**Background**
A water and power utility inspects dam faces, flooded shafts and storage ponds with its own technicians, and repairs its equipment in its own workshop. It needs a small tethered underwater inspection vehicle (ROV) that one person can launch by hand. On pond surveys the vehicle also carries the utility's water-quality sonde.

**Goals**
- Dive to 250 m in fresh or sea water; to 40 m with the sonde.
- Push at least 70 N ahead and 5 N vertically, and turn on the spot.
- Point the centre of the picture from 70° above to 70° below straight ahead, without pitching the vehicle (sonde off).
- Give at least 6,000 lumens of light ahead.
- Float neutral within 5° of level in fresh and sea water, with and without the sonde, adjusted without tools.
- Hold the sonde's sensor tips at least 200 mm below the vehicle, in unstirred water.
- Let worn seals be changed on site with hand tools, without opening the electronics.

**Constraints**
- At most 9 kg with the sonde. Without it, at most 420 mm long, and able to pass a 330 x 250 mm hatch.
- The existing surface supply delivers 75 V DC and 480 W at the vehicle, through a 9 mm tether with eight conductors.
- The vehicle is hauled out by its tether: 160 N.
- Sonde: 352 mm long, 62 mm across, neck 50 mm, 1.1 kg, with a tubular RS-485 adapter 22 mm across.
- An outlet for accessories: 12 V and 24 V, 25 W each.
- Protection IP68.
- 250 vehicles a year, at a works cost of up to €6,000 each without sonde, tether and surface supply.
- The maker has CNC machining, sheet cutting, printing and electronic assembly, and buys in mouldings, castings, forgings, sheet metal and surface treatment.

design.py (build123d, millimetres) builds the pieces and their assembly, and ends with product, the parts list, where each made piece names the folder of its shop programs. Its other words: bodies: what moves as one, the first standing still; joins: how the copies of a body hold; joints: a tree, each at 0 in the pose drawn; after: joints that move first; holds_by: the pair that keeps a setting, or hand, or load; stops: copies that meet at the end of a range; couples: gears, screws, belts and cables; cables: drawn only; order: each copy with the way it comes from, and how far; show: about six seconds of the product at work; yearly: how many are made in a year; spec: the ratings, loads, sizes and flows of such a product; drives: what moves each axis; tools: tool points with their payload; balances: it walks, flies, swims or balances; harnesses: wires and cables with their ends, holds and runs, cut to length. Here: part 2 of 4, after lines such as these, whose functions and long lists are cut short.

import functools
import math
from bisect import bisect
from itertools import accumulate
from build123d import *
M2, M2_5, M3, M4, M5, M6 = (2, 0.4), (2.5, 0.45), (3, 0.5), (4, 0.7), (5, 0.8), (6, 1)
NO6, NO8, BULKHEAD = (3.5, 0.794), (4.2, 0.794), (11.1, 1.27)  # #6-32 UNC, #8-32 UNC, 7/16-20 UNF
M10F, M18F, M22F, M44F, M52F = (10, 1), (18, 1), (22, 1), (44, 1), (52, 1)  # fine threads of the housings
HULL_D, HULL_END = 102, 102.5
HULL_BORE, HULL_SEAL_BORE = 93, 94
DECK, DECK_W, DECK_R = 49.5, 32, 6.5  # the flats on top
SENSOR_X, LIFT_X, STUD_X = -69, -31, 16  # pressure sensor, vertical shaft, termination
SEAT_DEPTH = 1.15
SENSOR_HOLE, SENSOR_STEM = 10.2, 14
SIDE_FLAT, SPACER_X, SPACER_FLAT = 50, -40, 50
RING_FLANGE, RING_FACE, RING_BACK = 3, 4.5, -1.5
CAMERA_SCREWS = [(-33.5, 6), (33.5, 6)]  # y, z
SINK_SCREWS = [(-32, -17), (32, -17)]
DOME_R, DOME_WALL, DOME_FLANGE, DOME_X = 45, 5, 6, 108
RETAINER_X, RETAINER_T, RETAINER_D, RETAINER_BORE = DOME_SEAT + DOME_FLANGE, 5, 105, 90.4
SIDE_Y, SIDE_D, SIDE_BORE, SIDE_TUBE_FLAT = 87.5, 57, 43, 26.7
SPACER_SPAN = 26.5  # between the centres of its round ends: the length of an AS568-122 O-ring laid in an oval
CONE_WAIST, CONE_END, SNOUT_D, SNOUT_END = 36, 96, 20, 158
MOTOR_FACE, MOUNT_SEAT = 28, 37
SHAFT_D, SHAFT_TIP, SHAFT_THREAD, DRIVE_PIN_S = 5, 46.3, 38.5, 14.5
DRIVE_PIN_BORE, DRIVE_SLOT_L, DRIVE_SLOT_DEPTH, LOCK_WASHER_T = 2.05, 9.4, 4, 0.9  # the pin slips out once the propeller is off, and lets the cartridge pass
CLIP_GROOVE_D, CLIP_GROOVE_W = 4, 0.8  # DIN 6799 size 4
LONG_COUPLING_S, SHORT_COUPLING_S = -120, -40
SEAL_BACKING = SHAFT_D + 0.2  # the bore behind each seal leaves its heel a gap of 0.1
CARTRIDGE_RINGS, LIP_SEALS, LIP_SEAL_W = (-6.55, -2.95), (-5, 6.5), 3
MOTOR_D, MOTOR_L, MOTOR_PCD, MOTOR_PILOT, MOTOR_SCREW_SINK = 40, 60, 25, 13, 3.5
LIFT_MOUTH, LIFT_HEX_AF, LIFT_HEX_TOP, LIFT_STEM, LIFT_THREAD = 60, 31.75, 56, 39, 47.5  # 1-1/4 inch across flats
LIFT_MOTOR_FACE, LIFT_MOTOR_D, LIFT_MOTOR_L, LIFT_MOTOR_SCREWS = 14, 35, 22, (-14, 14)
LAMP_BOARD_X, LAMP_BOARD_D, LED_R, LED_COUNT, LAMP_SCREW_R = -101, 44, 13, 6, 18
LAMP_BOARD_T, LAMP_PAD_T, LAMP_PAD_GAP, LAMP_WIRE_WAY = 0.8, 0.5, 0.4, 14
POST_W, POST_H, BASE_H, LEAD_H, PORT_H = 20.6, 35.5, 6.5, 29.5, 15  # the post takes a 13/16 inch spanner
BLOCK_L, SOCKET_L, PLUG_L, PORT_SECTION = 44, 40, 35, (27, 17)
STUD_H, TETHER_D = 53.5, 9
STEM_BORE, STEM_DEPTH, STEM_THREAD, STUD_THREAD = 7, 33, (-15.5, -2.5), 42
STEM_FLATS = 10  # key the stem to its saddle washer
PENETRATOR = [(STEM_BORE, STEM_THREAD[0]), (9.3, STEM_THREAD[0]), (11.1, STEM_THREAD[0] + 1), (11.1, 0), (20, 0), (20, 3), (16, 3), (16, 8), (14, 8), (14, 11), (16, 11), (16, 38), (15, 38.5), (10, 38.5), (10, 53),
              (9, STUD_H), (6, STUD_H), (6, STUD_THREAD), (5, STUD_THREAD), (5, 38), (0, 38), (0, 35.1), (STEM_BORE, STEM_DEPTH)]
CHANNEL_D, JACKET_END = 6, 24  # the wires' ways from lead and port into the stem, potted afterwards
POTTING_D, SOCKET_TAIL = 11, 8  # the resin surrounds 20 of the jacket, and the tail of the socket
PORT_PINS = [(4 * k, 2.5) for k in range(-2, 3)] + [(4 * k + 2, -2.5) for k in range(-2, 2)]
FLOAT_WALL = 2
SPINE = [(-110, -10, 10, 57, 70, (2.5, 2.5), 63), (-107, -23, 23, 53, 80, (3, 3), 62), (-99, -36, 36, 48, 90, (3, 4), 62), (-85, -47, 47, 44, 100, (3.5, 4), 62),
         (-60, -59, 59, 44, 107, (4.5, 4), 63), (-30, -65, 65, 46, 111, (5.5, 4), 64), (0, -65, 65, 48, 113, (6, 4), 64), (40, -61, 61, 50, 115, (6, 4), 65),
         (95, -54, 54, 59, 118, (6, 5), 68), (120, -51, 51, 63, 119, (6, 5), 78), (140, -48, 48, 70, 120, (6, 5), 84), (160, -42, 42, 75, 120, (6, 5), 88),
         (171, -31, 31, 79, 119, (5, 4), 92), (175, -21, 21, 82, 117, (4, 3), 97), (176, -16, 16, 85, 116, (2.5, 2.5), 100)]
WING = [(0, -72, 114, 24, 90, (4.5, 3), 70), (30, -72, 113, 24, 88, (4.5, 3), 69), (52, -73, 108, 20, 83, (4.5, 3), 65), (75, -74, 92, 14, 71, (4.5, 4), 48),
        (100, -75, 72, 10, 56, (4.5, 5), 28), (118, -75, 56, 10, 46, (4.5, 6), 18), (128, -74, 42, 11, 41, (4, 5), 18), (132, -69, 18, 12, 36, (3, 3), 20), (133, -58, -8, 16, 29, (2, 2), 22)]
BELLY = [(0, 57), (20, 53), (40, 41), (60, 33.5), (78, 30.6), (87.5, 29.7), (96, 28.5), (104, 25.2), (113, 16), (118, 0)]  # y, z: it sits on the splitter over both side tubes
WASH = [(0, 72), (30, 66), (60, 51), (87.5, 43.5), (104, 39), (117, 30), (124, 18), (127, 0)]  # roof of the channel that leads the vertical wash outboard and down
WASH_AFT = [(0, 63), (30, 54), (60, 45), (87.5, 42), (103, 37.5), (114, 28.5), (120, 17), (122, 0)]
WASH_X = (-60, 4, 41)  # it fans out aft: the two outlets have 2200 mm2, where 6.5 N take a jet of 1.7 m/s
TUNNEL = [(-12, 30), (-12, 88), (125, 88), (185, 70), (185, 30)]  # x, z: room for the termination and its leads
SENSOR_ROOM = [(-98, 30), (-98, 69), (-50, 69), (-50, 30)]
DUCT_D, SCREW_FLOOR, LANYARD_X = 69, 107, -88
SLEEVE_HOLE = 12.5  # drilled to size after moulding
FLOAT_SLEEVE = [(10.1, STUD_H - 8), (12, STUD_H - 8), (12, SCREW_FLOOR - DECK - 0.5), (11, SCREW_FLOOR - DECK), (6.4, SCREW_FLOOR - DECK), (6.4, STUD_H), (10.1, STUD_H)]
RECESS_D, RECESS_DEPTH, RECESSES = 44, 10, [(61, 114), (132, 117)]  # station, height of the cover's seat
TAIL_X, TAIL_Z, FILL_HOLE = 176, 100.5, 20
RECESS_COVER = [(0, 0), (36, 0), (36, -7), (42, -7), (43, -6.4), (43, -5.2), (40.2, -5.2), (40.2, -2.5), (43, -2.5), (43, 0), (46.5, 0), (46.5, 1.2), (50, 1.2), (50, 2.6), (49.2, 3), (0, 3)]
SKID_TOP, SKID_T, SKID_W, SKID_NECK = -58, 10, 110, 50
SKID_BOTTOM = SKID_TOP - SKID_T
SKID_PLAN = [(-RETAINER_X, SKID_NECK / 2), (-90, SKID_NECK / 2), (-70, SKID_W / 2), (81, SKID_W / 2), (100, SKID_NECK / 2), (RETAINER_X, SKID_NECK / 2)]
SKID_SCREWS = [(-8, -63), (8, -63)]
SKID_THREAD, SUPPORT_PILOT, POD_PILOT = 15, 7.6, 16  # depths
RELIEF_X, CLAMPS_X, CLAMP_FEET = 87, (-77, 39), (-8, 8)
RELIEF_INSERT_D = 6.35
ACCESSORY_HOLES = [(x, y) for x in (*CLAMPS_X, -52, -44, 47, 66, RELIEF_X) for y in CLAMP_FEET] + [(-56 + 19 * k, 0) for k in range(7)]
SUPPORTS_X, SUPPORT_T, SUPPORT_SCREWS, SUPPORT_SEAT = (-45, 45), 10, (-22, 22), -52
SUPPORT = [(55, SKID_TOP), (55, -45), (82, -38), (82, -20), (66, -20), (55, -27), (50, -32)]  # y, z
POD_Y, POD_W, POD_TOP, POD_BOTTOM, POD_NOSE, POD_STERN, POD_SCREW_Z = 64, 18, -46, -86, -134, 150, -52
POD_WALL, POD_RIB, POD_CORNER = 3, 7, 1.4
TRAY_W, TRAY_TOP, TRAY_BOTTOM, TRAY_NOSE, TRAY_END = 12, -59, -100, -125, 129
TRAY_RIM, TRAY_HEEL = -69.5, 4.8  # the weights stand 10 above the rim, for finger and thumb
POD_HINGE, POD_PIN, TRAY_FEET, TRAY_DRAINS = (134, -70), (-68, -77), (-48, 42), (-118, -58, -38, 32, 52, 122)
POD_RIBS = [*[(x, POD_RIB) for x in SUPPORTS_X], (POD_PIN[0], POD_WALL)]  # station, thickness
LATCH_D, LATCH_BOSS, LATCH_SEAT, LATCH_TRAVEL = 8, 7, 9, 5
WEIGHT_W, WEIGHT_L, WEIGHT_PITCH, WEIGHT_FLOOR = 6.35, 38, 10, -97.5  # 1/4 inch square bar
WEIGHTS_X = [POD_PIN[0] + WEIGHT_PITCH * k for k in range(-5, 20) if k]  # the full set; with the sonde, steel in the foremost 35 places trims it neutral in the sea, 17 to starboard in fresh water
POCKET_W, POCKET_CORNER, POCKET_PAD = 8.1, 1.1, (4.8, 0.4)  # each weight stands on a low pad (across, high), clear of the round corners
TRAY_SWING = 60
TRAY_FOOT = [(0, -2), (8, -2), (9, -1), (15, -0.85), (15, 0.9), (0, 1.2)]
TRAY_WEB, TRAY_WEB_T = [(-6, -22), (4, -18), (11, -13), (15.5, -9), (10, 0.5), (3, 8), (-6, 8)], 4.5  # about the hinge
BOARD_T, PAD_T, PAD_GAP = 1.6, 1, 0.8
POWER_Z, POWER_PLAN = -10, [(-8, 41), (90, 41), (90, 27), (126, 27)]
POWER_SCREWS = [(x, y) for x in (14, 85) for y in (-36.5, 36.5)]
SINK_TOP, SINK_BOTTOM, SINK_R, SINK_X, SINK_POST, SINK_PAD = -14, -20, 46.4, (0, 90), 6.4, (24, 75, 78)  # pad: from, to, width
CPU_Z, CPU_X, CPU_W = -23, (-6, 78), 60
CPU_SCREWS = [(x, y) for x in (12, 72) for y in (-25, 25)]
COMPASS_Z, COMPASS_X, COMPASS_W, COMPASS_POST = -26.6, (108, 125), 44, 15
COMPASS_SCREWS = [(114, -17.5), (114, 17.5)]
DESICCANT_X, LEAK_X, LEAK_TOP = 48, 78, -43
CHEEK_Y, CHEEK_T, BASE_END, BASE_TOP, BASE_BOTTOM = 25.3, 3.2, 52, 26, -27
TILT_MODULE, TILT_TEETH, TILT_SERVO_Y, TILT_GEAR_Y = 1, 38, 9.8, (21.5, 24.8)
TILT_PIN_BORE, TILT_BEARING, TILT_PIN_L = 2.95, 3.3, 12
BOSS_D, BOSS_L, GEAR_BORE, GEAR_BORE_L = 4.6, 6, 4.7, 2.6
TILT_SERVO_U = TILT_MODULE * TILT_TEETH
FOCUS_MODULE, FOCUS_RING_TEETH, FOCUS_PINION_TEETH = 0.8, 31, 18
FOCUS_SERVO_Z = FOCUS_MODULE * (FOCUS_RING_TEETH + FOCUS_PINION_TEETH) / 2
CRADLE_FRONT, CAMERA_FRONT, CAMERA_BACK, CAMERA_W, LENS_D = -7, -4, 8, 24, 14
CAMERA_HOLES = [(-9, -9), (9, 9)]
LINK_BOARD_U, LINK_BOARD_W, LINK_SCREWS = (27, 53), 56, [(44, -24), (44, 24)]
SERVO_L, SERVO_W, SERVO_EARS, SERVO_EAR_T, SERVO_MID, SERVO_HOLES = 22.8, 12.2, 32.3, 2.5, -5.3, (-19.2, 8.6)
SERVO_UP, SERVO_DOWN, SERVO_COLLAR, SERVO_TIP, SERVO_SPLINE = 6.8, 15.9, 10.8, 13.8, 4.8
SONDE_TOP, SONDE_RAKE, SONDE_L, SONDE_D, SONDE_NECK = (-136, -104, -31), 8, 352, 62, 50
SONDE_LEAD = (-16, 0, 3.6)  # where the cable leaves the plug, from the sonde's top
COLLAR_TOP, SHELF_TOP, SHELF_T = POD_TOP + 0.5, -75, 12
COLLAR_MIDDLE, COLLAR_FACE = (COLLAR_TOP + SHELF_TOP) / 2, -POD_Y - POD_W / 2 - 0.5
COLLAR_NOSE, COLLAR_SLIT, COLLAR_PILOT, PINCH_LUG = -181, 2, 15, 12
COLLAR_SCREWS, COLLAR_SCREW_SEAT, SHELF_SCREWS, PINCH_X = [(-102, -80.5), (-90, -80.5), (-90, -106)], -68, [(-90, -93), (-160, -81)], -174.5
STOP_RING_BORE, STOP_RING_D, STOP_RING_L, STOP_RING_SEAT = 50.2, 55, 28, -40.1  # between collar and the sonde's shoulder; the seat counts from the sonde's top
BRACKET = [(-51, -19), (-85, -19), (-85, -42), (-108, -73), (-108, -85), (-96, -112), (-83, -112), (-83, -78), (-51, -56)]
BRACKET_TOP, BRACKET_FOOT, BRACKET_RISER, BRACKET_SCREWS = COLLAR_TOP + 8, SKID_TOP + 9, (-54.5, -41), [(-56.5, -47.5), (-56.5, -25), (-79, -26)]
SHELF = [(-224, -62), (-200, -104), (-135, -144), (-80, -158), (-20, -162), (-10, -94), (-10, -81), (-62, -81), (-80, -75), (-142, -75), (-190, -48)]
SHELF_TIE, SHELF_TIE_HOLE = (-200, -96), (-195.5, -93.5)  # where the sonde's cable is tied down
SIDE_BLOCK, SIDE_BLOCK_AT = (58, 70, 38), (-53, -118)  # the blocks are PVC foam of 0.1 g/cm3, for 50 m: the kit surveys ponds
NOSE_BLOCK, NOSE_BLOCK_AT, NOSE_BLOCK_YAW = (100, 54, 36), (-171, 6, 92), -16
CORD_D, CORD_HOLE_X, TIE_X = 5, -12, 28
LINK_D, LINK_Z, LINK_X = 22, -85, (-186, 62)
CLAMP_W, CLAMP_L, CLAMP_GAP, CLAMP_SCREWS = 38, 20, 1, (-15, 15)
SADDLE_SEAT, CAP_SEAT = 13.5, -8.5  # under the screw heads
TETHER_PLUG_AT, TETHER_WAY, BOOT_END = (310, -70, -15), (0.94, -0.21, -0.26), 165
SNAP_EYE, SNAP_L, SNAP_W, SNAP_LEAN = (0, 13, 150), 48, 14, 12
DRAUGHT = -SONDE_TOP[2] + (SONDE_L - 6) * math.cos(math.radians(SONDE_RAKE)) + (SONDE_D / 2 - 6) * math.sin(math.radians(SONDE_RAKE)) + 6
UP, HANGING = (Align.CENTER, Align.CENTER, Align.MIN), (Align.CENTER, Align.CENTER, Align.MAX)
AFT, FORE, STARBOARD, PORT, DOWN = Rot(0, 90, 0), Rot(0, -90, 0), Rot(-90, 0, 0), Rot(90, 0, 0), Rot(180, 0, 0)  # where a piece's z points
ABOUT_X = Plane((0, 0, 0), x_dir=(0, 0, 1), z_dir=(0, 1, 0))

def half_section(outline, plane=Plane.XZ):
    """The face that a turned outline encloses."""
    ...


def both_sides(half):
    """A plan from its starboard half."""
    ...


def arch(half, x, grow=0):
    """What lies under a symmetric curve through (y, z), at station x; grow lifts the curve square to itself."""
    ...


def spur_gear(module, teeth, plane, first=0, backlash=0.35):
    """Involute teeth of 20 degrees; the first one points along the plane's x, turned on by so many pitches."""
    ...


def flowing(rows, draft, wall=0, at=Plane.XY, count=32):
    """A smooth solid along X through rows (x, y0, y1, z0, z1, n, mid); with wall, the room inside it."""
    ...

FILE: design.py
# ---------------------------------------------------------------- termination


def make_penetrator():
    """Bulkhead stem below, stud for the float above."""
    with BuildPart() as penetrator:
        revolve(half_section(PENETRATOR), Axis.Z)
        with Locations(*[Pos(0, 0, z) * AFT for z in (PORT_H, LEAD_H)]):
            Cylinder(CHANNEL_D / 2, 10, align=UP, mode=Mode.SUBTRACT)
        with Locations(*[(0, side * (STEM_FLATS / 2 + 1), STEM_THREAD[1]) for side in (-1, 1)]):
            Box(BULKHEAD[0], 2, -STEM_THREAD[0], align=HANGING, mode=Mode.SUBTRACT)
    return penetrator.part


def penetrator_envelope():
    with BuildPart() as envelope:
        outside = PENETRATOR[1:PENETRATOR.index((6, STUD_H))]
        revolve(half_section([(0, outside[0][1]), *outside, (0, STUD_H)]), Axis.Z)
    return envelope.part


def block_channels(length):
    with BuildPart() as channels:
        for x, z, d in ((0, PORT_H, CHANNEL_D), (0, LEAD_H, CHANNEL_D), (BLOCK_L - SOCKET_TAIL - 4, PORT_H, POTTING_D), (JACKET_END - 6, LEAD_H, POTTING_D)):
            with Locations(Pos(x, 0, z) * AFT):
                Cylinder(d / 2, length - x, align=UP)
    return channels.part


def make_potting():
    """Poured once the wires are in. It bonds to the primed jacket, socket, block and stem and to the etched wires, so that a cut jacket can't flood the hull."""
    with BuildPart() as resin:
        add(penetrator_envelope())
        add(make_penetrator(), mode=Mode.SUBTRACT)
        Box(STEM_BORE + 1, STEM_BORE + 1, 2 * POST_H, mode=Mode.INTERSECT)
        add(block_channels(BLOCK_L))
        with Locations(Pos(JACKET_END, 0, LEAD_H) * AFT, Pos(BLOCK_L - SOCKET_TAIL, 0, PORT_H) * AFT):
            Cylinder(TETHER_D / 2, BLOCK_L, align=UP, mode=Mode.SUBTRACT)
    return resin.part


def make_termination_block():
    with BuildPart() as block:
        with BuildSketch():
            Circle(12)
            Rectangle(BLOCK_L + SOCKET_L - 4, 24, align=(Align.MIN, Align.CENTER))
        extrude(amount=BASE_H)
        fillet(block.edges().group_by(Axis.Z)[-1], 1.2)
        for length, height in ((12, POST_H), (BLOCK_L, PORT_H + 7)):
            with BuildSketch():
                Circle(POST_W / 2)
                Rectangle(length, POST_W, align=(Align.MIN, Align.CENTER))
            extrude(amount=height)
        with BuildSketch(Plane.YZ):
            with Locations((0, LEAD_H - 5)):
                SlotCenterToCenter(10, 12.6, rotation=90)
        extrude(amount=BLOCK_L)
        with Locations(Pos(BLOCK_L, 0, LEAD_H) * FORE):
            Cylinder(POTTING_D / 2 + 1.7, BLOCK_L - 12, align=UP)
        with BuildSketch(Plane.YZ.offset(BLOCK_L)):
            with Locations((0, PORT_H)):
                RectangleRounded(*PORT_SECTION, 3)
        extrude(amount=-6)
        add(penetrator_envelope(), mode=Mode.SUBTRACT)
        add(block_channels(BLOCK_L), mode=Mode.SUBTRACT)
    return block.part


# ---------------------------------------------------------------- boards and heat sink


def bare_board(plan, screws, hole):
    with BuildPart() as board:
        with BuildSketch() as outline:
            Polygon(*both_sides(plan), align=None)
            fillet(outline.vertices(), 1.5)
            with Locations(*screws):
                Circle(hole / 2, mode=Mode.SUBTRACT)
        extrude(amount=BOARD_T)
    return board.part


def make_power_board():
    return bare_board(POWER_PLAN, POWER_SCREWS + COMPASS_SCREWS, 3.2)


def make_processor_board():
    return bare_board([(x, CPU_W / 2) for x in CPU_X], CPU_SCREWS, 3.2)


def make_compass_board():
    return bare_board([(x, COMPASS_W / 2) for x in COMPASS_X], COMPASS_SCREWS, 3.2)


def make_camera_board():
    return bare_board([(u, LINK_BOARD_W / 2) for u in LINK_BOARD_U], LINK_SCREWS, 2.4)


def make_lamp_board():
    with BuildPart() as board:  # thin laminate with a field of filled vias in place of a metal core
        Cylinder(LAMP_BOARD_D / 2, LAMP_BOARD_T, align=UP)
        with PolarLocations(LAMP_SCREW_R, 2, 90):
            Hole(2.7 / 2)
    return board.part


def sink_plan():
    with BuildSketch(Plane.XY.offset(SINK_BOTTOM)) as plan:
        front, back = SINK_X
        ring = HULL_END + RING_BACK
        Polygon(*both_sides([(front, 45), (back, 45), (back, 36), (ring, 36), (ring, 28), (back - 12, 28)]), align=None)
        fillet([v for v in plan.vertices() if (round(v.X), round(abs(v.Y))) in ((back, 36), (back - 12, 28))], 3.5)
    return plan.sketch


def make_heat_sink():
    """Carries both boards, and leads the drivers' heat to the hull's wall."""
    with BuildPart() as sink:
        extrude(sink_plan(), SINK_TOP - SINK_BOTTOM)
        with Locations(((SINK_PAD[0] + SINK_PAD[1]) / 2, 0, SINK_TOP)):
            Box(SINK_PAD[1] - SINK_PAD[0], SINK_PAD[2], POWER_Z - PAD_GAP - SINK_TOP, align=UP)
        with Locations(*[(x, y, SINK_TOP) for x, y in POWER_SCREWS]):
            Cylinder(SINK_POST / 2, POWER_Z - SINK_TOP, align=UP)
        Cylinder(SINK_R, 300, rotation=(0, -90, 0), mode=Mode.INTERSECT)
        with Locations(*POWER_SCREWS, *CPU_SCREWS):
            Hole(M3[0] / 2, 30)
        with Locations(*[Pos(HULL_END + RING_BACK, y, z) * AFT for y, z in SINK_SCREWS]):
            Hole(M3[0] / 2, 8)
            Hole(2.5 / 2, 10)
    return sink.part


def make_thermal_pad():
    with BuildPart() as pad:
        with BuildSketch():
            RectangleRounded(SINK_PAD[1] - SINK_PAD[0], SINK_PAD[2], 2)
        extrude(amount=PAD_T)
    return pad.part


# ---------------------------------------------------------------- camera


def make_camera_base():
    """Two cheeks carry the cradle; the wall between them carries the tilt servo, their feet the camera board."""
    ring_back = DOME_X - HULL_END - RING_BACK
    wall = TILT_SERVO_Y + SERVO_EAR_T
    with BuildPart() as base:
        with BuildSketch(Plane.XZ.offset(CHEEK_Y)) as cheek:
            Polygon((0, -6), (18, -20), (28, BASE_BOTTOM), (BASE_END, BASE_BOTTOM), (BASE_END, -22), (30, -22), (16, -10), (16, 10), (30, 22), (46, 22), (46, BASE_TOP),
                    (28, BASE_TOP), (18, 20), (ring_back, 12), (0, 6), align=None)
            Circle(6)
        extrude(amount=CHEEK_T)
        with Locations((ring_back + 1.5, -CHEEK_Y - 6.2, CAMERA_SCREWS[0][1])):
            Box(3, 12.4, 9)
        with Locations((LINK_SCREWS[0][0], -CHEEK_Y + 0.7, BASE_BOTTOM)):
            Box(10, 7.8, 5, align=UP)
        mirror(about=Plane.XZ)
        with Locations((TILT_SERVO_U, 0, BASE_TOP)):
            Box(16, 2 * CHEEK_Y, 4, align=HANGING)
        with BuildSketch(Plane.XZ.offset(-wall)):
            with Locations((TILT_SERVO_U + 1, 0)):
                Rectangle(18, 46)
            with Locations((TILT_SERVO_U, SERVO_MID)):
                Rectangle(SERVO_W + 0.5, SERVO_L + 0.5, mode=Mode.SUBTRACT)
            with Locations(*[(TILT_SERVO_U, z) for z in SERVO_HOLES]):
                Circle(0.85, mode=Mode.SUBTRACT)
        extrude(amount=-BOSS_L)
        with Locations(*[Pos(ring_back, y, z) * AFT for y, z in CAMERA_SCREWS]):
            Hole(3.4 / 2, 4)
        with Locations(*[(u, y, BASE_BOTTOM) for u, y in LINK_SCREWS]):
            Hole(0.85, 6)
        with Locations(PORT):
            Hole(TILT_BEARING / 2)
    return base.part


def make_camera_cradle():
    with BuildPart() as cradle:
        with BuildSketch(Plane.YZ.offset(CRADLE_FRONT)) as plate:
            Polygon((-20, -13), (TILT_GEAR_Y[0], -13), (TILT_GEAR_Y[0], 27.6), (-12, 27.6), (-20, 6), align=None)
            fillet(plate.vertices(), 2)
            Circle(7.7, mode=Mode.SUBTRACT)
            with Locations((-SERVO_MID, FOCUS_SERVO_Z)):
                Rectangle(SERVO_L + 0.5, SERVO_W + 0.5, mode=Mode.SUBTRACT)
        extrude(amount=CAMERA_FRONT - CRADLE_FRONT)
        with Locations(*[Pos(CAMERA_FRONT, y, z) * FORE for y, z in CAMERA_HOLES], *[Pos(CRADLE_FRONT, -y, FOCUS_SERVO_Z) * AFT for y in SERVO_HOLES]):
            Cylinder(BOSS_D / 2, BOSS_L, align=UP)
            Hole(0.85, BOSS_L)
        with BuildSketch(Plane.XZ.offset(14), Plane.XZ.offset(0.25 - CHEEK_Y)):  # trunnions
            Circle(4)
            Rectangle(-CRADLE_FRONT, 8, align=(Align.MAX, Align.CENTER))
        extrude(amount=CHEEK_Y - 14.25)
        extrude(spur_gear(TILT_MODULE, TILT_TEETH, Plane.XZ.offset(-TILT_GEAR_Y[1])), TILT_GEAR_Y[1] - TILT_GEAR_Y[0], dir=(0, -1, 0))
        with Locations(*[side * Pos(0, 0, CHEEK_Y + CHEEK_T) for side in (PORT, STARBOARD)]):
            Hole(TILT_PIN_BORE / 2, TILT_PIN_L)
    return cradle.part


def servo_gear(module, teeth, first):
    """Its screw draws it onto the servo's spline, which bites into the bore; z as on the servo."""
    with BuildPart() as gear:
        extrude(spur_gear(module, teeth, Plane.XY.offset(SERVO_TIP - 1.7), first), 2.9, dir=(0, 0, 1))
        with Locations((0, 0, SERVO_TIP)):
            Cylinder(4, GEAR_BORE_L, align=HANGING)
            Cylinder(GEAR_BORE / 2, GEAR_BORE_L, align=HANGING, mode=Mode.SUBTRACT)
            Hole(1.1)
    return gear.part


def make_tilt_gear():
    return servo_gear(TILT_MODULE, TILT_TEETH, 0)


def make_focus_pinion():
    return servo_gear(FOCUS_MODULE, FOCUS_PINION_TEETH, 0)


def make_focus_ring():
    with BuildPart() as ring:
        extrude(spur_gear(FOCUS_MODULE, FOCUS_RING_TEETH, Plane.XY), 4, dir=(0, 0, 1))
        with BuildSketch():
            Circle(LENS_D / 2 + 0.05)
            with Locations((0.55 - LENS_D / 2, 0)):
                Rectangle(2, LENS_D, align=(Align.MAX, Align.CENTER), mode=Mode.SUBTRACT)  # flat on the lens barrel
        extrude(amount=4, mode=Mode.SUBTRACT)
    return ring.part


def make_camera_cover():
    with BuildPart() as cover:
        with BuildSketch(Plane.YZ.offset(CAMERA_BACK - 4)):
            with Locations((0, -0.8)):
                RectangleRounded(CAMERA_W + 3.4, CAMERA_W + 1.6, 2)
        extrude(amount=6)
        with Locations((CAMERA_BACK - 5, 0, 1.8)):
            Box(10, CAMERA_W + 0.4, CAMERA_W + 4, mode=Mode.SUBTRACT)
        with Locations(*[Pos(CAMERA_BACK, y, z) * AFT for y, z in CAMERA_HOLES]):
            Hole(1.2)
        with Locations(Pos(CAMERA_BACK, -6, 0) * AFT):
            Hole(3.5)  # the camera's lead
    return cover.part


# ---------------------------------------------------------------- float


def wing_rows():
    half = [(y, -back, -front, *rest) for y, front, back, *rest in WING]
    return [(-row[0], *row[1:]) for row in half[:0:-1]] + half


def float_channel(outline, width, wall):
    with BuildPart() as channel:
        with BuildSketch(Plane.XZ) as side:
            Polygon(*outline[::-1], align=None)
            fillet(side.vertices(), 6)
            if wall:
                offset(amount=wall)
        extrude(amount=width / 2 + wall, both=True)
        fillet(channel.faces().filter_by(Axis.Y).edges(), 4 + wall)
    return channel.part


def wash_channel(wall):
    with BuildPart() as channel:
        front, middle, back = WASH_X
        loft([arch(WASH, front - wall, wall), arch(WASH, middle, wall), arch(WASH_AFT, back + wall, wall)], ruled=True)
        fillet(channel.faces().filter_by(Axis.X).edges().filter_by(GeomType.BSPLINE), 3 + wall)
    return channel.part


def float_recess(wall):
    r = RECESS_D / 2 + wall
    with BuildPart() as recess:
        with Locations((0, 0, -RECESS_DEPTH - wall)):
            Cone(r - 0.3, r, RECESS_DEPTH, align=UP)
        fillet(recess.edges().sort_by(Axis.Z)[0], 2.5 + wall)
        with Locations((0, 0, -wall)):
            Cone(r + 3.5 - wall / 2, r + 7.5 - wall / 2, 8, align=UP)
        Cylinder(5 + wall, 50, align=HANGING)  # drain
    return recess.part


@functools.cache
def float_body(wall=0):
    """The float's outside; with wall, the room inside its shell."""
    with BuildPart() as body:
        add(flowing(SPINE, 3, wall, count=40))
        add(flowing(wing_rows(), 5, wall, Plane.XY.rotated((0, 0, 90)), 49))
        extrude(arch(BELLY, -150, wall), 350, dir=(1, 0, 0), mode=Mode.SUBTRACT)
        add(wash_channel(wall), mode=Mode.SUBTRACT)
        add(float_channel(TUNNEL, 40, wall), mode=Mode.SUBTRACT)
        add(float_channel(SENSOR_ROOM, 36, wall), mode=Mode.SUBTRACT)
        duct = DUCT_D + 2 * wall
        revolve(half_section([(0, 30), (duct, 30), (duct, 98), (duct + 12, 116, 30 - wall), (0, 116)], Plane((LIFT_X, 0, 0), (1, 0, 0), (0, -1, 0))),
                Axis((LIFT_X, 0, 0), (0, 0, 1)), mode=Mode.SUBTRACT)
        with Locations((STUD_X, 0, SCREW_FLOOR - wall)):
            Cone(12.5 + wall / 2, 20.5 + wall / 2, 14, align=UP, mode=Mode.SUBTRACT)
            Cone(6.5 + wall, 6.1 + wall, 24, align=HANGING, mode=Mode.SUBTRACT)
        with Locations(*[(x, 0, z) for x, z in RECESSES]):
            add(float_recess(wall), mode=Mode.SUBTRACT)
        with Locations((LANYARD_X, 0, 80)):
            Hole(3.5 + wall, 40)  # lanyard hole
    return body.part


def make_float_shell():
    with BuildPart() as shell:
        add(float_body())
        add(float_body(FLOAT_WALL), mode=Mode.SUBTRACT)
        with Locations(Pos(TAIL_X, 0, TAIL_Z) * AFT):
            Hole(FILL_HOLE / 2, 8)
        with Locations((STUD_X, 0, SCREW_FLOOR)):
            Hole(SLEEVE_HOLE / 2, 12)
    return shell.part


def make_float_core():
    """Rigid closed-cell foam, poured in through the tail while the shell stands nose down in its jig."""
    with BuildPart() as core:
        add(float_body(FLOAT_WALL))
        with Locations(Pos(TAIL_X, 0, TAIL_Z) * AFT):
            Hole(FILL_HOLE / 2, 8)
    return core.part


def make_float_sleeve():
    """Caps the stud and centres the float: the screw tightens on steel, and its washer only keeps the shell down."""
    with BuildPart() as sleeve:
        revolve(half_section(FLOAT_SLEEVE), Axis.Z)
    return sleeve.part


def make_recess_cover():
    """A fingernail goes into the rebate under its rim."""
    with BuildPart() as cover:
        revolve(half_section(RECESS_COVER), Axis.Z)
    return cover.part


# ---------------------------------------------------------------- skid and ballast


def skid_outline():
    with BuildSketch(Plane.XY.offset(SKID_BOTTOM)) as outline:
        Polygon(*both_sides(SKID_PLAN), align=None)
        fillet([v for v in outline.vertices() if abs(v.X) < RETAINER_X - 1], 8)
    return outline.sketch


def make_skid_plate():
    with BuildPart() as plate:
        extrude(skid_outline(), SKID_T)
        with Locations(*[(x, y, SKID_TOP) for x, y in ACCESSORY_HOLES]):
            Hole(2.8 / 2, SKID_T)
        with Locations(*[(x, y, SKID_TOP) for x, y in BRACKET_SCREWS]):
            Hole(5.5 / 2, SKID_T)
        with Locations((RELIEF_X, 0, SKID_TOP)):
            Hole(RELIEF_INSERT_D / 2, SKID_T)
        with Locations(*[(x, y, SKID_TOP) for x in SUPPORTS_X for y in SUPPORT_SCREWS]):
            Hole(2.8 / 2, SUPPORT_PILOT)
        with Locations(*[Pos(x, y, z) * AFT for x in (-RETAINER_X, RETAINER_X) for y, z in SKID_SCREWS]):
            Hole(NO6[0] / 2, SKID_THREAD)
            Hole(2.7 / 2, SKID_THREAD + 3)
    return plate.part


def support_outline():
    with BuildSketch() as outline:
        Polygon(*SUPPORT, *[(-y, z) for y, z in SUPPORT[::-1]], align=None)
        fillet([v for v in outline.vertices() if SKID_TOP + 1 < v.Y < -30], 4)
        Circle(HULL_D / 2 + 0.3, mode=Mode.SUBTRACT)
        with Locations((-SIDE_Y, 0), (SIDE_Y, 0)):
            Circle(SIDE_D / 2 + 0.1, mode=Mode.SUBTRACT)
    return outline.sketch


def make_thruster_support():
    with BuildPart() as support:
        extrude(support_outline(), SUPPORT_T / 2, both=True)
        with Locations(*[Pos(y, SUPPORT_SEAT, 0) * STARBOARD for y in SUPPORT_SCREWS]):
            Cylinder(3.5, 15, align=UP, mode=Mode.SUBTRACT)
            Hole(3.8 / 2, 10)
        with Locations(*[Pos(y, POD_SCREW_Z, 0) * AFT for y in (-SKID_W / 2, SKID_W / 2)]):
            Hole(2.8 / 2, POD_PILOT)
    return support.part


def pod_channel():
    """The room inside a pod, open below and astern; ribs carry the screws and stop the tray."""
    depth = POD_TOP - POD_WALL - TRAY_BOTTOM + 5
    with BuildPart() as channel:
        with BuildSketch(Plane.XZ) as side:
            Polygon((POD_NOSE + 1, TRAY_BOTTOM - 5), (POD_STERN + 5, TRAY_BOTTOM - 5), (POD_STERN + 5, TRAY_TOP), (POD_STERN - POD_WALL + 0.3, TRAY_TOP),
                    (POD_STERN - POD_WALL, POD_TOP - POD_WALL), (POD_NOSE + 5 + POD_WALL, POD_TOP - POD_WALL), align=None)
            fillet(side.vertices().group_by(Axis.Y)[-1], 9)
            for x, thick in POD_RIBS:
                with Locations((x, TRAY_TOP)):
                    Trapezoid(thick, 11, 91, align=(Align.CENTER, Align.MIN), mode=Mode.SUBTRACT)
            fillet([v for v in side.vertices().group_by(Axis.Y)[-1] if any(abs(v.X - x) < thick for x, thick in POD_RIBS)], POD_CORNER + 0.2)
        extrude(amount=POD_W, both=True)
        with BuildSketch(Plane.YZ):
            with Locations((0, TRAY_BOTTOM - 5)):
                Trapezoid(TRAY_W + 1.3, depth, 89.45, align=(Align.CENTER, Align.MIN))
        extrude(amount=200, both=True, mode=Mode.INTERSECT)
        flanks = channel.faces().sort_by(SortBy.AREA)[-2:]
        fillet([edge for edge in flanks.edges() if edge.bounding_box().max.Z > TRAY_TOP + 1], POD_CORNER)
    return channel.part


def ballast_pod(inboard):
    """A channel that the tray swings up into."""
    with BuildPart() as pod:
        with BuildSketch(Plane.XZ) as side:
            Polygon((POD_NOSE, POD_BOTTOM), (POD_STERN, POD_BOTTOM), (POD_STERN, POD_TOP), (POD_NOSE + 5, POD_TOP), align=None)
            fillet(side.vertices().group_by(Axis.Y)[0].sort_by(Axis.X)[-1], POD_STERN - POD_HINGE[0])
            fillet(side.vertices().group_by(Axis.Y)[-1], 12)
            fillet(side.vertices().sort_by(Axis.X)[0], 2.5)
        extrude(amount=POD_W / 2, both=True, taper=1)
        fillet(pod.faces().filter_by(Axis.Y).edges(), 1.8)
        with Locations(Pos(POD_PIN[0], 0, POD_PIN[1]) * inboard * Pos(0, 0, POD_W / 2 + LATCH_BOSS)):
            Cone(6.7, 6.5, LATCH_BOSS, align=HANGING)
            Hole(LATCH_D / 2 - 0.05, LATCH_SEAT + 2)
        add(pod_channel(), mode=Mode.SUBTRACT)
        with Locations(*[Pos(x, 0, POD_SCREW_Z) * side for x in SUPPORTS_X for side in (PORT, STARBOARD)]):
            Cone(1.85, 1.95, POD_W / 2, align=UP, mode=Mode.SUBTRACT)
        with Locations(Pos(POD_HINGE[0], 0, POD_HINGE[1]) * PORT):
            Hole(3.95 / 2)
    return pod.part


def make_port_pod():
    return ballast_pod(STARBOARD)


def make_starboard_pod():
    return ballast_pod(PORT)


def tray_pockets():
    pad_d, pad_h = POCKET_PAD
    with BuildPart() as pockets:
        with BuildSketch(Plane.XY.offset(TRAY_TOP + 1)):
            with Locations(*[(x, 0) for x in WEIGHTS_X + [POD_PIN[0]]]):
                Rectangle(POCKET_W, POCKET_W)
        extrude(amount=WEIGHT_FLOOR - pad_h - TRAY_TOP - 1, taper=0.5)
        fillet([edge for edge in pockets.edges() if edge.center().Z < TRAY_TOP], POCKET_CORNER)
        with Locations(*[(x, 0, WEIGHT_FLOOR) for x in WEIGHTS_X]):
            Cone(pad_d / 2, pad_d / 2 - 1.5 * pad_h, pad_h, align=HANGING, mode=Mode.SUBTRACT)
        with Locations(*[(x, 0, WEIGHT_FLOOR) for x in TRAY_DRAINS]):
            Cylinder(1.5, WEIGHT_FLOOR - TRAY_BOTTOM, align=HANGING)
    return pockets.part


def make_ballast_tray():
    with BuildPart() as tray:
        with BuildSketch(Plane.XZ) as side:
            Polygon((TRAY_NOSE, TRAY_BOTTOM), (TRAY_END, TRAY_BOTTOM), (TRAY_END, TRAY_RIM), (TRAY_NOSE, TRAY_RIM), align=None)
            fillet(side.vertices().group_by(Axis.Y)[0], 4)
            with Locations((POD_PIN[0], TRAY_RIM)):  # stops on a rib of the pod
                Rectangle(6, TRAY_TOP + 1 - TRAY_RIM, align=(Align.CENTER, Align.MIN))
        extrude(amount=TRAY_W / 2, both=True, taper=1)
        split(bisect_by=Plane.XY.offset(TRAY_TOP), keep=Keep.BOTTOM)
        hinge = Pos(POD_HINGE[0], 0, POD_HINGE[1])
        with Locations(hinge * PORT, hinge * STARBOARD):
            Cone(5.6, 5.5, TRAY_W / 2, align=UP)
        with BuildSketch(Plane(hinge * PORT)):
            Polygon(*TRAY_WEB, align=None)
        extrude(amount=TRAY_WEB_T / 2, both=True, taper=1)
        for x, z, length, thick, width in ((-4.5, TRAY_TOP - POD_HINGE[1] - TRAY_HEEL / 2, 9, TRAY_HEEL, TRAY_W - 1), (1.8, 2.5, 3, 3, POD_W - 2)):  # the heel that meets the pod's stern wall, and the thumb bar
            with BuildSketch(Plane(hinge * Rot(0, TRAY_SWING, 0) * PORT)):
                with Locations((POD_STERN - POD_HINGE[0] + x, z)):
                    Rectangle(length, thick)
            extrude(amount=width / 2, both=True, taper=0.6)
        foot = revolve(half_section(TRAY_FOOT), Axis.Z, mode=Mode.PRIVATE)
        with Locations(*[(x, 0, TRAY_BOTTOM) for x in TRAY_FEET]):
            add(foot)
        add(tray_pockets(), mode=Mode.SUBTRACT)
        with Locations(*[Pos(x, 0, z) * PORT for x, z in (POD_HINGE, POD_PIN)]):
            Hole(4.3 / 2)
    return tray.part


def make_ballast_weight():
    with BuildPart() as weight:
        Box(WEIGHT_W, WEIGHT_W, WEIGHT_L, align=UP)
    return weight.part


# ---------------------------------------------------------------- survey kit


def make_accessory_saddle():
    """Upper half of a split clamp; z = 0 is the clamped tube's axis."""
    with BuildPart() as saddle:
        with Locations((0, 0, CLAMP_GAP / 2)):
            Box(CLAMP_L, CLAMP_W, SKID_BOTTOM - LINK_Z - CLAMP_GAP / 2, align=UP)
        Cylinder(LINK_D / 2, CLAMP_L, rotation=(0, 90, 0), mode=Mode.SUBTRACT)
        with Locations(*[(0, y, SADDLE_SEAT) for y in CLAMP_FEET]):
            Cylinder(3.5, 14, align=HANGING, mode=Mode.SUBTRACT)
            Hole(3.8 / 2)
        with Locations(*[(0, y) for y in CLAMP_SCREWS]):
            Hole(2.8 / 2)
    return saddle.part


def accessory_cap_outline():
    with BuildSketch(Plane.YZ) as outline:
        Circle(LINK_D / 2 + 3)
        Rectangle(CLAMP_W, 18)
        with Locations((0, -CLAMP_GAP / 2)):
            Rectangle(50, 30, align=(Align.CENTER, Align.MIN), mode=Mode.SUBTRACT)
        fillet([v for v in outline.vertices() if abs(v.Y + 9) < 0.01 and abs(v.X) < 15], 6.5)
        Circle(LINK_D / 2, mode=Mode.SUBTRACT)
    return outline.sketch


def make_accessory_cap():
    with BuildPart() as cap:
        extrude(accessory_cap_outline(), CLAMP_L / 2, both=True)
        with Locations(*[(0, y, CAP_SEAT) for y in CLAMP_SCREWS]):
            Cylinder(3.5, 6, align=HANGING, mode=Mode.SUBTRACT)
            Hole(3.8 / 2)
    return cap.part


def sonde_axis():
    return Pos(SONDE_TOP) * Rot(0, -SONDE_RAKE, 0)


def sonde_centre(z):
    return SONDE_TOP[0] + (SONDE_TOP[2] - z) * math.tan(math.radians(SONDE_RAKE)), SONDE_TOP[1]


def collar_plan():
    x, y = sonde_centre(COLLAR_MIDDLE)
    with BuildSketch(Plane.XY.offset(SHELF_TOP)) as plan:
        Polygon((-83, COLLAR_FACE), (-166, COLLAR_FACE), (-166, y + PINCH_LUG), (COLLAR_NOSE, y + PINCH_LUG), (COLLAR_NOSE, y - PINCH_LUG), (-83, y - PINCH_LUG), align=None)
        fillet(plan.vertices(), 3.5)
        with Locations((x, y - 3.5)):
            Circle(33)
        fillet([v for v in plan.vertices() if abs(math.hypot(v.X - x, v.Y - y + 3.5) - 33) < 0.01 and v.Y < y - 5], 3.5)
    return plan.sketch

def make_sonde_collar():
    """A slit collar outboard of the port pod."""
    middle = COLLAR_MIDDLE
    x, y = sonde_centre(middle)
    with BuildPart() as collar:
        extrude(collar_plan(), COLLAR_TOP - SHELF_TOP, dir=(0, 0, 1))
        with Locations(sonde_axis()):
            Hole(SONDE_NECK / 2 + 0.05, 70)
            with Locations((0, 0, STOP_RING_SEAT)):
                Cylinder(STOP_RING_D / 2 + 0.3, STOP_RING_L, align=HANGING, mode=Mode.SUBTRACT)
        with Locations((x - 35, y, middle)):
            Box(50, COLLAR_SLIT, 40, mode=Mode.SUBTRACT)
        with Locations(Pos(PINCH_X, y, middle) * PORT):
            Hole(5.5 / 2, 13)
        with Locations(*[Pos(x, y, SHELF_TOP) * DOWN for x, y in COLLAR_SCREWS]):
            CounterBoreHole(5.5 / 2, 9.5 / 2, COLLAR_SCREW_SEAT - SHELF_TOP)
        with Locations(*[(*screw, SHELF_TOP) for screw in SHELF_SCREWS]):
            Hole(2.8 / 2, COLLAR_PILOT)
    return collar.part


def bracket_plan():
    with BuildSketch(Plane.XY.offset(SKID_TOP)) as plan:
        Polygon(*BRACKET, align=None)
        fillet(plan.vertices(), 5.5)
    return plan.sketch


def make_sonde_bracket():
    """Bolted through the skid plate, it reaches over the port pod to the collar. 50 N at the sonde's foot pull 0.6 kN on a screw."""
    outboard, inboard = BRACKET_RISER
    with BuildPart() as bracket:
        extrude(bracket_plan(), BRACKET_TOP - SKID_TOP, dir=(0, 0, 1))
        with Locations((0, outboard, COLLAR_TOP)):
            Box(300, 100, 20, align=(Align.CENTER, Align.MAX, Align.MAX), mode=Mode.SUBTRACT)
        with Locations((0, inboard, BRACKET_FOOT)):
            Box(300, 100, 20, align=(Align.CENTER, Align.MIN, Align.MIN), mode=Mode.SUBTRACT)
        with Locations(*[(x, y, BRACKET_TOP) for x, y in BRACKET_SCREWS + COLLAR_SCREWS]):
            Hole(M5[0] / 2)
    return bracket.part


def make_sonde_ring():
    """Stops the sonde short of the lamp dome."""
    return make_washer(STOP_RING_BORE, STOP_RING_D, STOP_RING_L)


def make_sonde_shelf():
    with BuildPart() as shelf:
        with BuildSketch() as plan:
            Polygon(*SHELF, align=None)
            fillet(plan.vertices(), 6)
            with Locations(sonde_centre(SHELF_TOP - SHELF_T / 2)):
                Circle(STOP_RING_D / 2 + 1.5, mode=Mode.SUBTRACT)
                Rectangle(36, 40, align=(Align.CENTER, Align.MIN), mode=Mode.SUBTRACT)
        extrude(amount=SHELF_T)
        with Locations(*SHELF_SCREWS, SHELF_TIE_HOLE):
            Hole(3.8 / 2)
    return shelf.part


def make_side_block():
    with BuildPart() as block:
        Box(*SIDE_BLOCK, align=UP)
    return block.part


def make_nose_block():
    with BuildPart() as block:
        Box(*NOSE_BLOCK)
        with Locations((CORD_HOLE_X, 0)):
            Hole(CORD_D / 2 + 0.5)
    return block.part


def nose_block_place():
    return Pos(NOSE_BLOCK_AT) * Rot(0, 0, NOSE_BLOCK_YAW)


def make_lashing():
    """Through the nose block and the float's nose, with a stopper knot under each."""
    top = NOSE_BLOCK[2] / 2
    under, over, edge = ((nose_block_place() * Pos(x, 0, z)).position for x, z in ((CORD_HOLE_X, -top - 4), (CORD_HOLE_X, top + 6), (NOSE_BLOCK[0] / 2, top + 6)))
    knot, end = Vector(LANYARD_X, 0, over.Z), Vector(LANYARD_X, 0, SENSOR_ROOM[1][1] - 3.6)
    with BuildPart() as cord:
        with BuildLine() as way:
            FilletPolyline(under, over, edge, knot, end, radius=5.5)
        with BuildSketch(Plane(under)):
            Circle(CORD_D / 2)
        sweep(path=way.line)
        with Locations(under, end):
            Sphere(CORD_D)
        with Locations(*[Pos(knot - (0, 0, drop)) for drop in (7, 11)]):
            Torus(CORD_D - 1, CORD_D / 2)
    return cord.part


def make_block_tie():
    with BuildPart() as tie:
        with BuildSketch(Plane.YZ):
            RectangleRounded(NOSE_BLOCK[1] + 2.6, NOSE_BLOCK[2] + 2.6, 2)
            Rectangle(*NOSE_BLOCK[1:], mode=Mode.SUBTRACT)
        extrude(amount=2.4, both=True)
        with Locations((0, -NOSE_BLOCK[1] / 2 - 3.5, 6 - NOSE_BLOCK[2] / 2)):
            Box(8, 6, 8)
    return tie.part


def make_sonde():
    """z = 0 is its top; the sensors stand inside the perforated guard at its foot."""
    neck, guard = -68, -235
    with BuildPart() as sonde:
        revolve(half_section([(0, -SONDE_L), (SONDE_D - 12, -SONDE_L), (SONDE_D, 6 - SONDE_L, -6), (SONDE_D, guard - 1), (SONDE_D - 2, guard), (SONDE_D, guard + 1),
                              (SONDE_D, neck - 60), (SONDE_NECK + 4, neck - 2), (SONDE_NECK, neck), (SONDE_NECK, -2), (SONDE_NECK - 4, 0), (40, 0), (38, -5), (0, -5)]), Axis.Z)
        with Locations((0, 0, -5)):
            with PolarLocations(4, 4):
                Hole(1, 8)
        with Locations((0, 0, 4 - SONDE_L)):
            Cylinder(SONDE_D / 2 - 3, SONDE_L + guard - 8, align=UP, mode=Mode.SUBTRACT)
        with Locations((0, 0, guard)):
            Cylinder(6, 95, align=HANGING)
            with PolarLocations(17, 6):
                Cylinder(6, 85, align=HANGING)
        with Locations(*[Pos(0, 0, z - SONDE_L) * Rot(0, 0, a) * AFT * Pos(0, 0, SONDE_D / 2) for z in (20, 45) for a in range(30, 390, 60)]):
            Hole(3.5, 5)
    return sonde.part


def make_sonde_plug():
    """Placed as the sonde is; plugged in below the collar, it passes up through the bore."""
    with BuildPart() as plug:
        revolve(half_section([(0, -5), (23, -5), (22, 0), (16, 2), (15, 6), (12, 7.5), (0, 7.5)]), Axis.Z)
        with Locations(Pos(0, 0, SONDE_LEAD[2]) * FORE):
            Cylinder(3.3, -SONDE_LEAD[0], align=UP)
        with Locations((0, 0, -5)):
            with PolarLocations(4, 4):
                Cylinder(1, 7, align=HANGING)
    return plug.part


def make_sonde_link():
    """Adapter between the sonde and the accessory port; the sonde's cable leaves its head."""
    with BuildPart() as link:
        revolve(half_section([(0, LINK_X[0]), (LINK_D, LINK_X[0]), (LINK_D, LINK_X[1] - 8), (10, LINK_X[1]), (0, LINK_X[1])], ABOUT_X), Axis.X)
        with Locations((LINK_X[0], 0, -14)):
            Cylinder(15, 58, align=UP)
        fillet([link.edges().sort_by(Axis.Z)[k] for k in (0, -1)], 2.5)
    return link.part


# ---------------------------------------------------------------- bought units


def make_motor_stator():
    """Its face is z = 0."""
    with BuildPart() as motor:
        Cylinder(MOTOR_D / 2, MOTOR_L, align=HANGING)
        chamfer(motor.edges().filter_by(GeomType.CIRCLE), 1)
        Cylinder(MOTOR_PILOT / 2, 2, align=UP)
        Hole(SHAFT_D / 2 + 0.05, MOTOR_L - 3)
        with Locations((0, 0, -9)):
            Cylinder(10, MOTOR_L - 18, align=HANGING, mode=Mode.SUBTRACT)
        with PolarLocations(MOTOR_PCD / 2, 4):
            Hole(M3[0] / 2, 6)
    return motor.part


def motor_shaft(tail, tip):
    with BuildPart() as shaft:
        with Locations((0, 0, tip)):
            Cylinder(SHAFT_D / 2, tip - tail, align=HANGING)
            with Locations((SHAFT_D / 2, 0)):
                Box(1, SHAFT_D, 8, align=HANGING, mode=Mode.SUBTRACT)
    return shaft.part


def make_motor_rotor():
    with BuildPart() as rotor:
        add(motor_shaft(3.1 - MOTOR_L, SNOUT_END + LONG_COUPLING_S + 8 - MOTOR_FACE))
        with Locations((0, 0, -9.1)):
            Cylinder(9.6, MOTOR_L - 18.2, align=HANGING)
    return rotor.part


def make_vertical_stator():
    with BuildPart() as motor:
        Cylinder(LIFT_MOTOR_D / 2, 5, align=HANGING)
        Cylinder(14, LIFT_MOTOR_L - 3, align=HANGING)
        Cylinder(MOTOR_PILOT / 2, 2, align=UP)
        Hole(SHAFT_D / 2 + 0.05)
        with Locations(*[(x, 0) for x in LIFT_MOTOR_SCREWS]):
            Hole(M3[0] / 2, 4.8)
    return motor.part


def make_vertical_rotor():
    with BuildPart() as bell:
        revolve(half_section([(0, -LIFT_MOTOR_L), (LIFT_MOTOR_D - 4, -LIFT_MOTOR_L), (LIFT_MOTOR_D, 2 - LIFT_MOTOR_L), (LIFT_MOTOR_D, -6), (28.6, -6),
                              (28.6, 2.9 - LIFT_MOTOR_L), (0, 2.9 - LIFT_MOTOR_L)]), Axis.Z)
        add(motor_shaft(1 - LIFT_MOTOR_L, LIFT_MOUTH + SHORT_COUPLING_S + 8 - LIFT_MOTOR_FACE))
    return bell.part


def make_servo_case():
    """The underside of its ears is z = 0, its output the z axis."""
    with BuildPart() as case:
        with Locations((SERVO_MID, 0, -SERVO_DOWN)):
            Box(SERVO_L, SERVO_W, SERVO_UP + SERVO_DOWN, align=UP)
        with BuildSketch():
            with Locations((SERVO_MID, 0)):
                RectangleRounded(SERVO_EARS, SERVO_W, 1)
            with Locations(*[(x, 0) for x in SERVO_HOLES]):
                Circle(1.15, mode=Mode.SUBTRACT)
        extrude(amount=SERVO_EAR_T)
        Cylinder(5.8, SERVO_COLLAR, align=UP)
        with Locations((-6.6, 0)):
            Cylinder(2.8, SERVO_COLLAR, align=UP)
        with Locations((0, 0, SERVO_COLLAR)):
            Hole(SERVO_SPLINE / 2 + 0.05, 2)
    return case.part


def make_servo_output():
    with BuildPart() as output:
        with Locations((0, 0, SERVO_TIP)):
            Cylinder(SERVO_SPLINE / 2, SERVO_TIP - SERVO_COLLAR + 2, align=HANGING)
            with PolarLocations(SERVO_SPLINE / 2, 21):
                Box(0.48, 0.3, 2.6, align=HANGING, mode=Mode.SUBTRACT)
            Hole(M2[0] / 2, 4)
    return output.part


def make_camera():
    with BuildPart() as camera:
        with BuildSketch(Plane.YZ.offset(CAMERA_FRONT)):
            RectangleRounded(CAMERA_W, CAMERA_W, 2)
            with Locations(*CAMERA_HOLES):
                Circle(1.2, mode=Mode.SUBTRACT)
        extrude(amount=CAMERA_BACK - CAMERA_FRONT)
        with Locations(Pos(CAMERA_FRONT, 0, 0) * FORE):
            Cylinder(7.5, 10, align=UP)
            Cylinder(6.05, 10, align=UP, mode=Mode.SUBTRACT)
            Cylinder(6.65, 1.7, align=UP, mode=Mode.SUBTRACT)
    return camera.part


def make_lens():
    with BuildPart() as lens:
        revolve(half_section([(0, 4.1), (13.2, 4.1), (13.2, 5.6), (12, 5.6), (12, 14.1), (LENS_D, 14.1), (LENS_D, 29), (12, 29), (11, 27.5), (0, 29, -11)]), Axis.Z)
        with Locations((0.6 - LENS_D / 2, 0, 18.5)):
            Box(2, LENS_D, 12, align=(Align.MAX, Align.CENTER, Align.MIN), mode=Mode.SUBTRACT)
    return lens.part


def make_pressure_sensor():
    with BuildPart() as sensor:
        with BuildSketch():
            RegularPolygon(19.05 / 2, 6, major_radius=False, rotation=30)  # 3/4 inch across flats
        extrude(amount=6)
        Cylinder(7.5, 11, align=UP)
        fillet(sensor.edges().sort_by(Axis.Z)[-1], 2)
        Cylinder(M10F[0] / 2, SENSOR_STEM, align=HANGING)
        with BuildSketch():
            Circle(8.1)
            Circle(6, mode=Mode.SUBTRACT)
        extrude(amount=SEAT_DEPTH, mode=Mode.SUBTRACT)
        with Locations((0, 0, 11)):
            Hole(1.5, 3)
    return sensor.part


def make_accessory_socket():
    with BuildPart() as socket:
        with BuildSketch(Plane.YZ):
            RectangleRounded(*PORT_SECTION, 3)
        extrude(amount=SOCKET_L)
        with Locations(FORE):
            Cylinder(TETHER_D / 2, SOCKET_TAIL, align=UP)
        with Locations(*[Pos(SOCKET_L, y, z) * AFT for y, z in PORT_PINS]):
            Hole(1.25, 12)
    return socket.part


def make_accessory_plug():
    with BuildPart() as plug:
        for x, (w, h), r in ((0, PORT_SECTION, 3), (PLUG_L - 10, PORT_SECTION, 3), (PLUG_L, (12, 12), 5)):
            with BuildSketch(Plane.YZ.offset(x)):
                RectangleRounded(w, h, r)
        loft(ruled=True)
        with Locations(Pos(PLUG_L, 0, 0) * AFT):
            Cone(5, 4.2, 15, align=UP)
        with Locations(*[Pos(0, y, z) * FORE for y, z in PORT_PINS]):
            Cylinder(1.25, 11, align=UP)
    return plug.part


def make_tether_plug():
    """z = 0 is where the lead enters."""
    with BuildPart() as plug:
        revolve(half_section([(0, 0), (12, 0), (15, 10), (21, 10), (23, 12), (23, 42), (21, 44), (0, 44)]), Axis.Z)
        with Locations((0, 0, 27)):
            with PolarLocations(12.4, 12):
                Cylinder(1.6, 24, mode=Mode.SUBTRACT)  # flutes of the locking sleeve
        with Locations((0, 0, 44)):
            with PolarLocations(4.5, 8):
                Cylinder(1, 10, align=UP)
    return plug.part


def make_tether_socket():
    with BuildPart() as socket:
        revolve(half_section([(0, 44), (18, 44), (18, 52), (15.5, 53), (15.5, 68), (17, 69), (17, 100), (13, 112), (13, 138), (17, 143), (17, 156), (11, BOOT_END), (0, BOOT_END)]), Axis.Z)
        with BuildSketch(Plane.YZ):
            with Locations(SNAP_EYE[1:]):
                Circle(4.5)
                Rectangle(8, 9, align=(Align.MAX, Align.CENTER))
                Circle(2.3, mode=Mode.SUBTRACT)
        extrude(amount=2, both=True)
        with Locations((0, 0, 44)):
            with PolarLocations(4.5, 8):
                Hole(1, 11)
    return socket.part


def make_tether_snap():
    """Takes the strain relief rope; the origin lies in the socket's eye."""
    with BuildPart() as snap:
        with BuildSketch(Plane.XZ, mode=Mode.PRIVATE) as oval:
            with Locations((0, SNAP_L / 2)):
                SlotOverall(SNAP_L, SNAP_W, rotation=90)
        path = oval.sketch.wire()
        with BuildSketch(Plane(path @ 0, z_dir=path % 0)):
            Circle(2)
        sweep(path=path)
    return snap.part


def make_rope_eye():
    with BuildPart() as eye:
        Cylinder(4.5, 1, align=UP)
        with Locations((3, 0, 0)):
            Box(6, 3, 1, align=(Align.MIN, Align.CENTER, Align.MIN))
        with Locations(Pos(8, 0, 1.9) * AFT):
            Cylinder(1.8, 10, align=UP)
        Hole(2.2)
    return eye.part


def make_tail_plug():
    with BuildPart() as plug:
        revolve(half_section([(0, -7), (FILL_HOLE - 1, -7), (FILL_HOLE + 0.4, -5), (FILL_HOLE + 0.4, 0), (29, 0), (28, 1.5), (0, 2, -196)]), Axis.Z)
    return plug.part


def make_desiccant():
    with BuildPart() as pack:
        with Locations((0, 0, -43)):
            Box(40, 28, 10)
        fillet(pack.edges(), 2.5)
        Cylinder(HULL_BORE / 2, 60, rotation=(0, -90, 0), mode=Mode.INTERSECT)
    return pack.part


def make_leak_probe():
    """Two electrodes under a sponge, at the lowest line of the bore."""
    with BuildPart() as probe:
        with Locations((0, 0, LEAK_TOP)):
            Box(12, 7, 5, align=HANGING)
        Cylinder(HULL_BORE / 2, 60, rotation=(0, -90, 0), mode=Mode.INTERSECT)
    return probe.part


def make_latch_body():
    with BuildPart() as body:
        revolve(half_section([(4.1, -LATCH_SEAT), (LATCH_D - 1, -LATCH_SEAT), (LATCH_D, 0.5 - LATCH_SEAT), (LATCH_D, 0), (10, 0), (10, 2), (4.1, 2)]), Axis.Z)
    return body.part


def make_latch_plunger():
    tip = -LATCH_SEAT - LATCH_TRAVEL
    with BuildPart() as pin:
        revolve(half_section([(0, tip), (3, tip), (4, tip + 0.5), (4, 6), (0, 6)]), Axis.Z)
        with Locations((0, -7, 4)):
            Torus(7, 0.6)
    return pin.part


def make_lip_seal():
    with BuildPart() as seal:
        revolve(half_section([(SEAL_BACKING, 0), (10.1, 0), (10.1, LIP_SEAL_W), (8.2, LIP_SEAL_W), (8.2, 1), (6.8, 1), (6.2, 2.6), (5, 2.4)]), Axis.Z)
    return seal.part


def make_spacer_o_ring():
    with BuildPart() as ring:
        with BuildSketch(mode=Mode.PRIVATE) as oval:
            SlotCenterToCenter(SPACER_SPAN, 14)
        with BuildSketch(Plane((0, 7, 0), z_dir=(1, 0, 0))):
            Circle(2.62 / 2)
        sweep(path=oval.wire())
    return ring.part


# ---------------------------------------------------------------- standard parts


def make_o_ring(bore, cord):
    with BuildPart() as ring:
        Torus((bore + cord) / 2, cord / 2)
    return ring.part


def make_washer(bore, outside, thick):
    """Also a spacer or a bearing's ring."""
    with BuildPart() as washer:
        Cylinder(outside / 2, thick, align=UP)
        Hole(bore / 2)
    return washer.part


def make_insulator():
    with BuildPart() as bush:
        revolve(half_section([(3.6, -4.5), (4.9, -4.5), (4.9, 0), (8, 0), (8, 1), (3.6, 1)]), Axis.Z)
    return bush.part


def make_insert(d, outside, length, flange=0):
    """A threaded insert for plastics."""
    with BuildPart() as insert:
        Cylinder(outside / 2, length, align=HANGING)  # knurled
        if flange:
            Cylinder(flange / 2, 1, align=UP)
        Hole(d / 2)
    return insert.part


def make_lock_washer():
    with BuildPart() as washer:
        Cylinder(7.6 / 2, LOCK_WASHER_T, align=UP)
        Hole(4.1 / 2)
        with Locations(Pos(4, 0, LOCK_WASHER_T / 2) * Rot(30, 0, 0)):
            Box(5, 0.3, 5, mode=Mode.SUBTRACT)
    return washer.part


def make_e_clip():
    with BuildPart() as clip:
        Cylinder(4.5, 0.7, align=UP)
        Hole(CLIP_GROOVE_D / 2)
        Box(6, 3.4, 2, align=(Align.MIN, Align.CENTER, Align.CENTER), mode=Mode.SUBTRACT)
    return clip.part


def make_dowel(d, length):
    with BuildPart() as pin:
        Cylinder(d / 2, length, align=UP)
        chamfer(pin.edges().filter_by(GeomType.CIRCLE), d / 10)
    return pin.part


def make_socket_screw(d, length, head_d=0):
    """A cap screw; without a head, a set screw."""
    with BuildPart() as screw:
        Cylinder(d / 2, length, align=HANGING)
        chamfer(screw.edges().sort_by(Axis.Z)[0], 0.12 * d)
        if head_d:
            Cylinder(head_d / 2, d, align=UP)
            chamfer(screw.edges().sort_by(Axis.Z)[-1], 0.08 * d)
        with BuildSketch(Plane.XY.offset(d if head_d else 0)):
            RegularPolygon(0.42 * d if head_d else 0.25 * d, 6, major_radius=False)
        extrude(amount=-0.5 * d, mode=Mode.SUBTRACT)
    return screw.part


def make_pan_screw(d, length, head_d, head_h, pointed=False):
    tip = [(0.2 * d, -length), (d, 0.8 * d - length)] if pointed else [(0.76 * d, -length), (d, 0.12 * d - length)]
    with BuildPart() as screw:
        revolve(half_section([(0, -length), *tip, (d, 0), (head_d, 0), (head_d, 0.45 * head_h), (0.6 * head_d, head_h, -0.7 * head_h), (0, head_h)]), Axis.Z)
        with Locations(Pos(0, 0, head_h), Pos(0, 0, head_h) * Rot(0, 0, 90)):
            Box(0.5 * head_d, 0.13 * head_d, 1.1 * head_h, mode=Mode.SUBTRACT)
    return screw.part


def make_tapping_screw(d, length):
    return make_pan_screw(d, length, 1.9 * d, 0.83 * d, pointed=True)


def make_nut(d, across, height):
    """Also a hexagon standoff."""
    with BuildPart() as nut:
        with BuildSketch():
            RegularPolygon(across / 2, 6, major_radius=False)
        extrude(amount=height)
        Hole(d / 2)
    return nut.part


def make_lock_nut():
    with BuildPart() as nut:
        add(make_nut(M5[0], 8, 4.7))
        with Locations((0, 0, 4.7)):
            Cone(3.75, 3.2, 1.5, align=UP)
        Hole(M5[0] / 2)
    return nut.part


def make_rod_nut():
    with BuildPart() as nut:
        with BuildSketch():
            RegularPolygon(7.94 / 2, 6, major_radius=False)  # 5/16 inch across flats
        extrude(amount=3.5)
        revolve(half_section([(0, 0), (7.4, 0), (7.4, 4.8), (0, 8.5, -3.7)]), Axis.Z)
        Hole(NO8[0] / 2, 5.5)
    return nut.part


# ---------------------------------------------------------------- places

VEHICLE = Pos(0, 0, DRAUGHT)
ACROSS = Plane.YZ.location  # a plate drawn in (y, z)
ENDS = [VEHICLE * Rot(0, 0, 180), VEHICLE]  # bow, stern; x points out of the hull
SIDES = [VEHICLE * Pos(0, y, 0) * AFT for y in (-SIDE_Y, SIDE_Y)]  # port, starboard; z is the station
SPACERS = [VEHICLE * side * Pos(SPACER_X, 0, SIDE_FLAT) for side in (PORT, STARBOARD)]
LIFT = VEHICLE * Pos(LIFT_X, 0, 0)
MOUTHS = [side * Pos(0, 0, SNOUT_END) for side in SIDES] + [LIFT * Pos(0, 0, LIFT_MOUTH)]
COUPLINGS = [mouth * Pos(0, 0, s) for mouth, s in zip(MOUTHS, (LONG_COUPLING_S, LONG_COUPLING_S, SHORT_COUPLING_S))]
LAMPS = [side * Pos(0, 0, LAMP_BOARD_X - LAMP_PAD_GAP) * Rot(0, 180, 0) for side in SIDES]
POST = VEHICLE * Pos(STUD_X, 0, DECK)
EYE = VEHICLE * Pos(-DOME_X, 0, 0)
TILT_SERVO = EYE * Plane((TILT_SERVO_U, TILT_SERVO_Y, 0), x_dir=(0, 0, 1), z_dir=(0, 1, 0)).location
FOCUS_SERVO = EYE * Plane((CRADLE_FRONT, 0, FOCUS_SERVO_Z), x_dir=(0, -1, 0), z_dir=(-1, 0, 0)).location
PODS = [VEHICLE * Pos(0, y, 0) for y in (-POD_Y, POD_Y)]
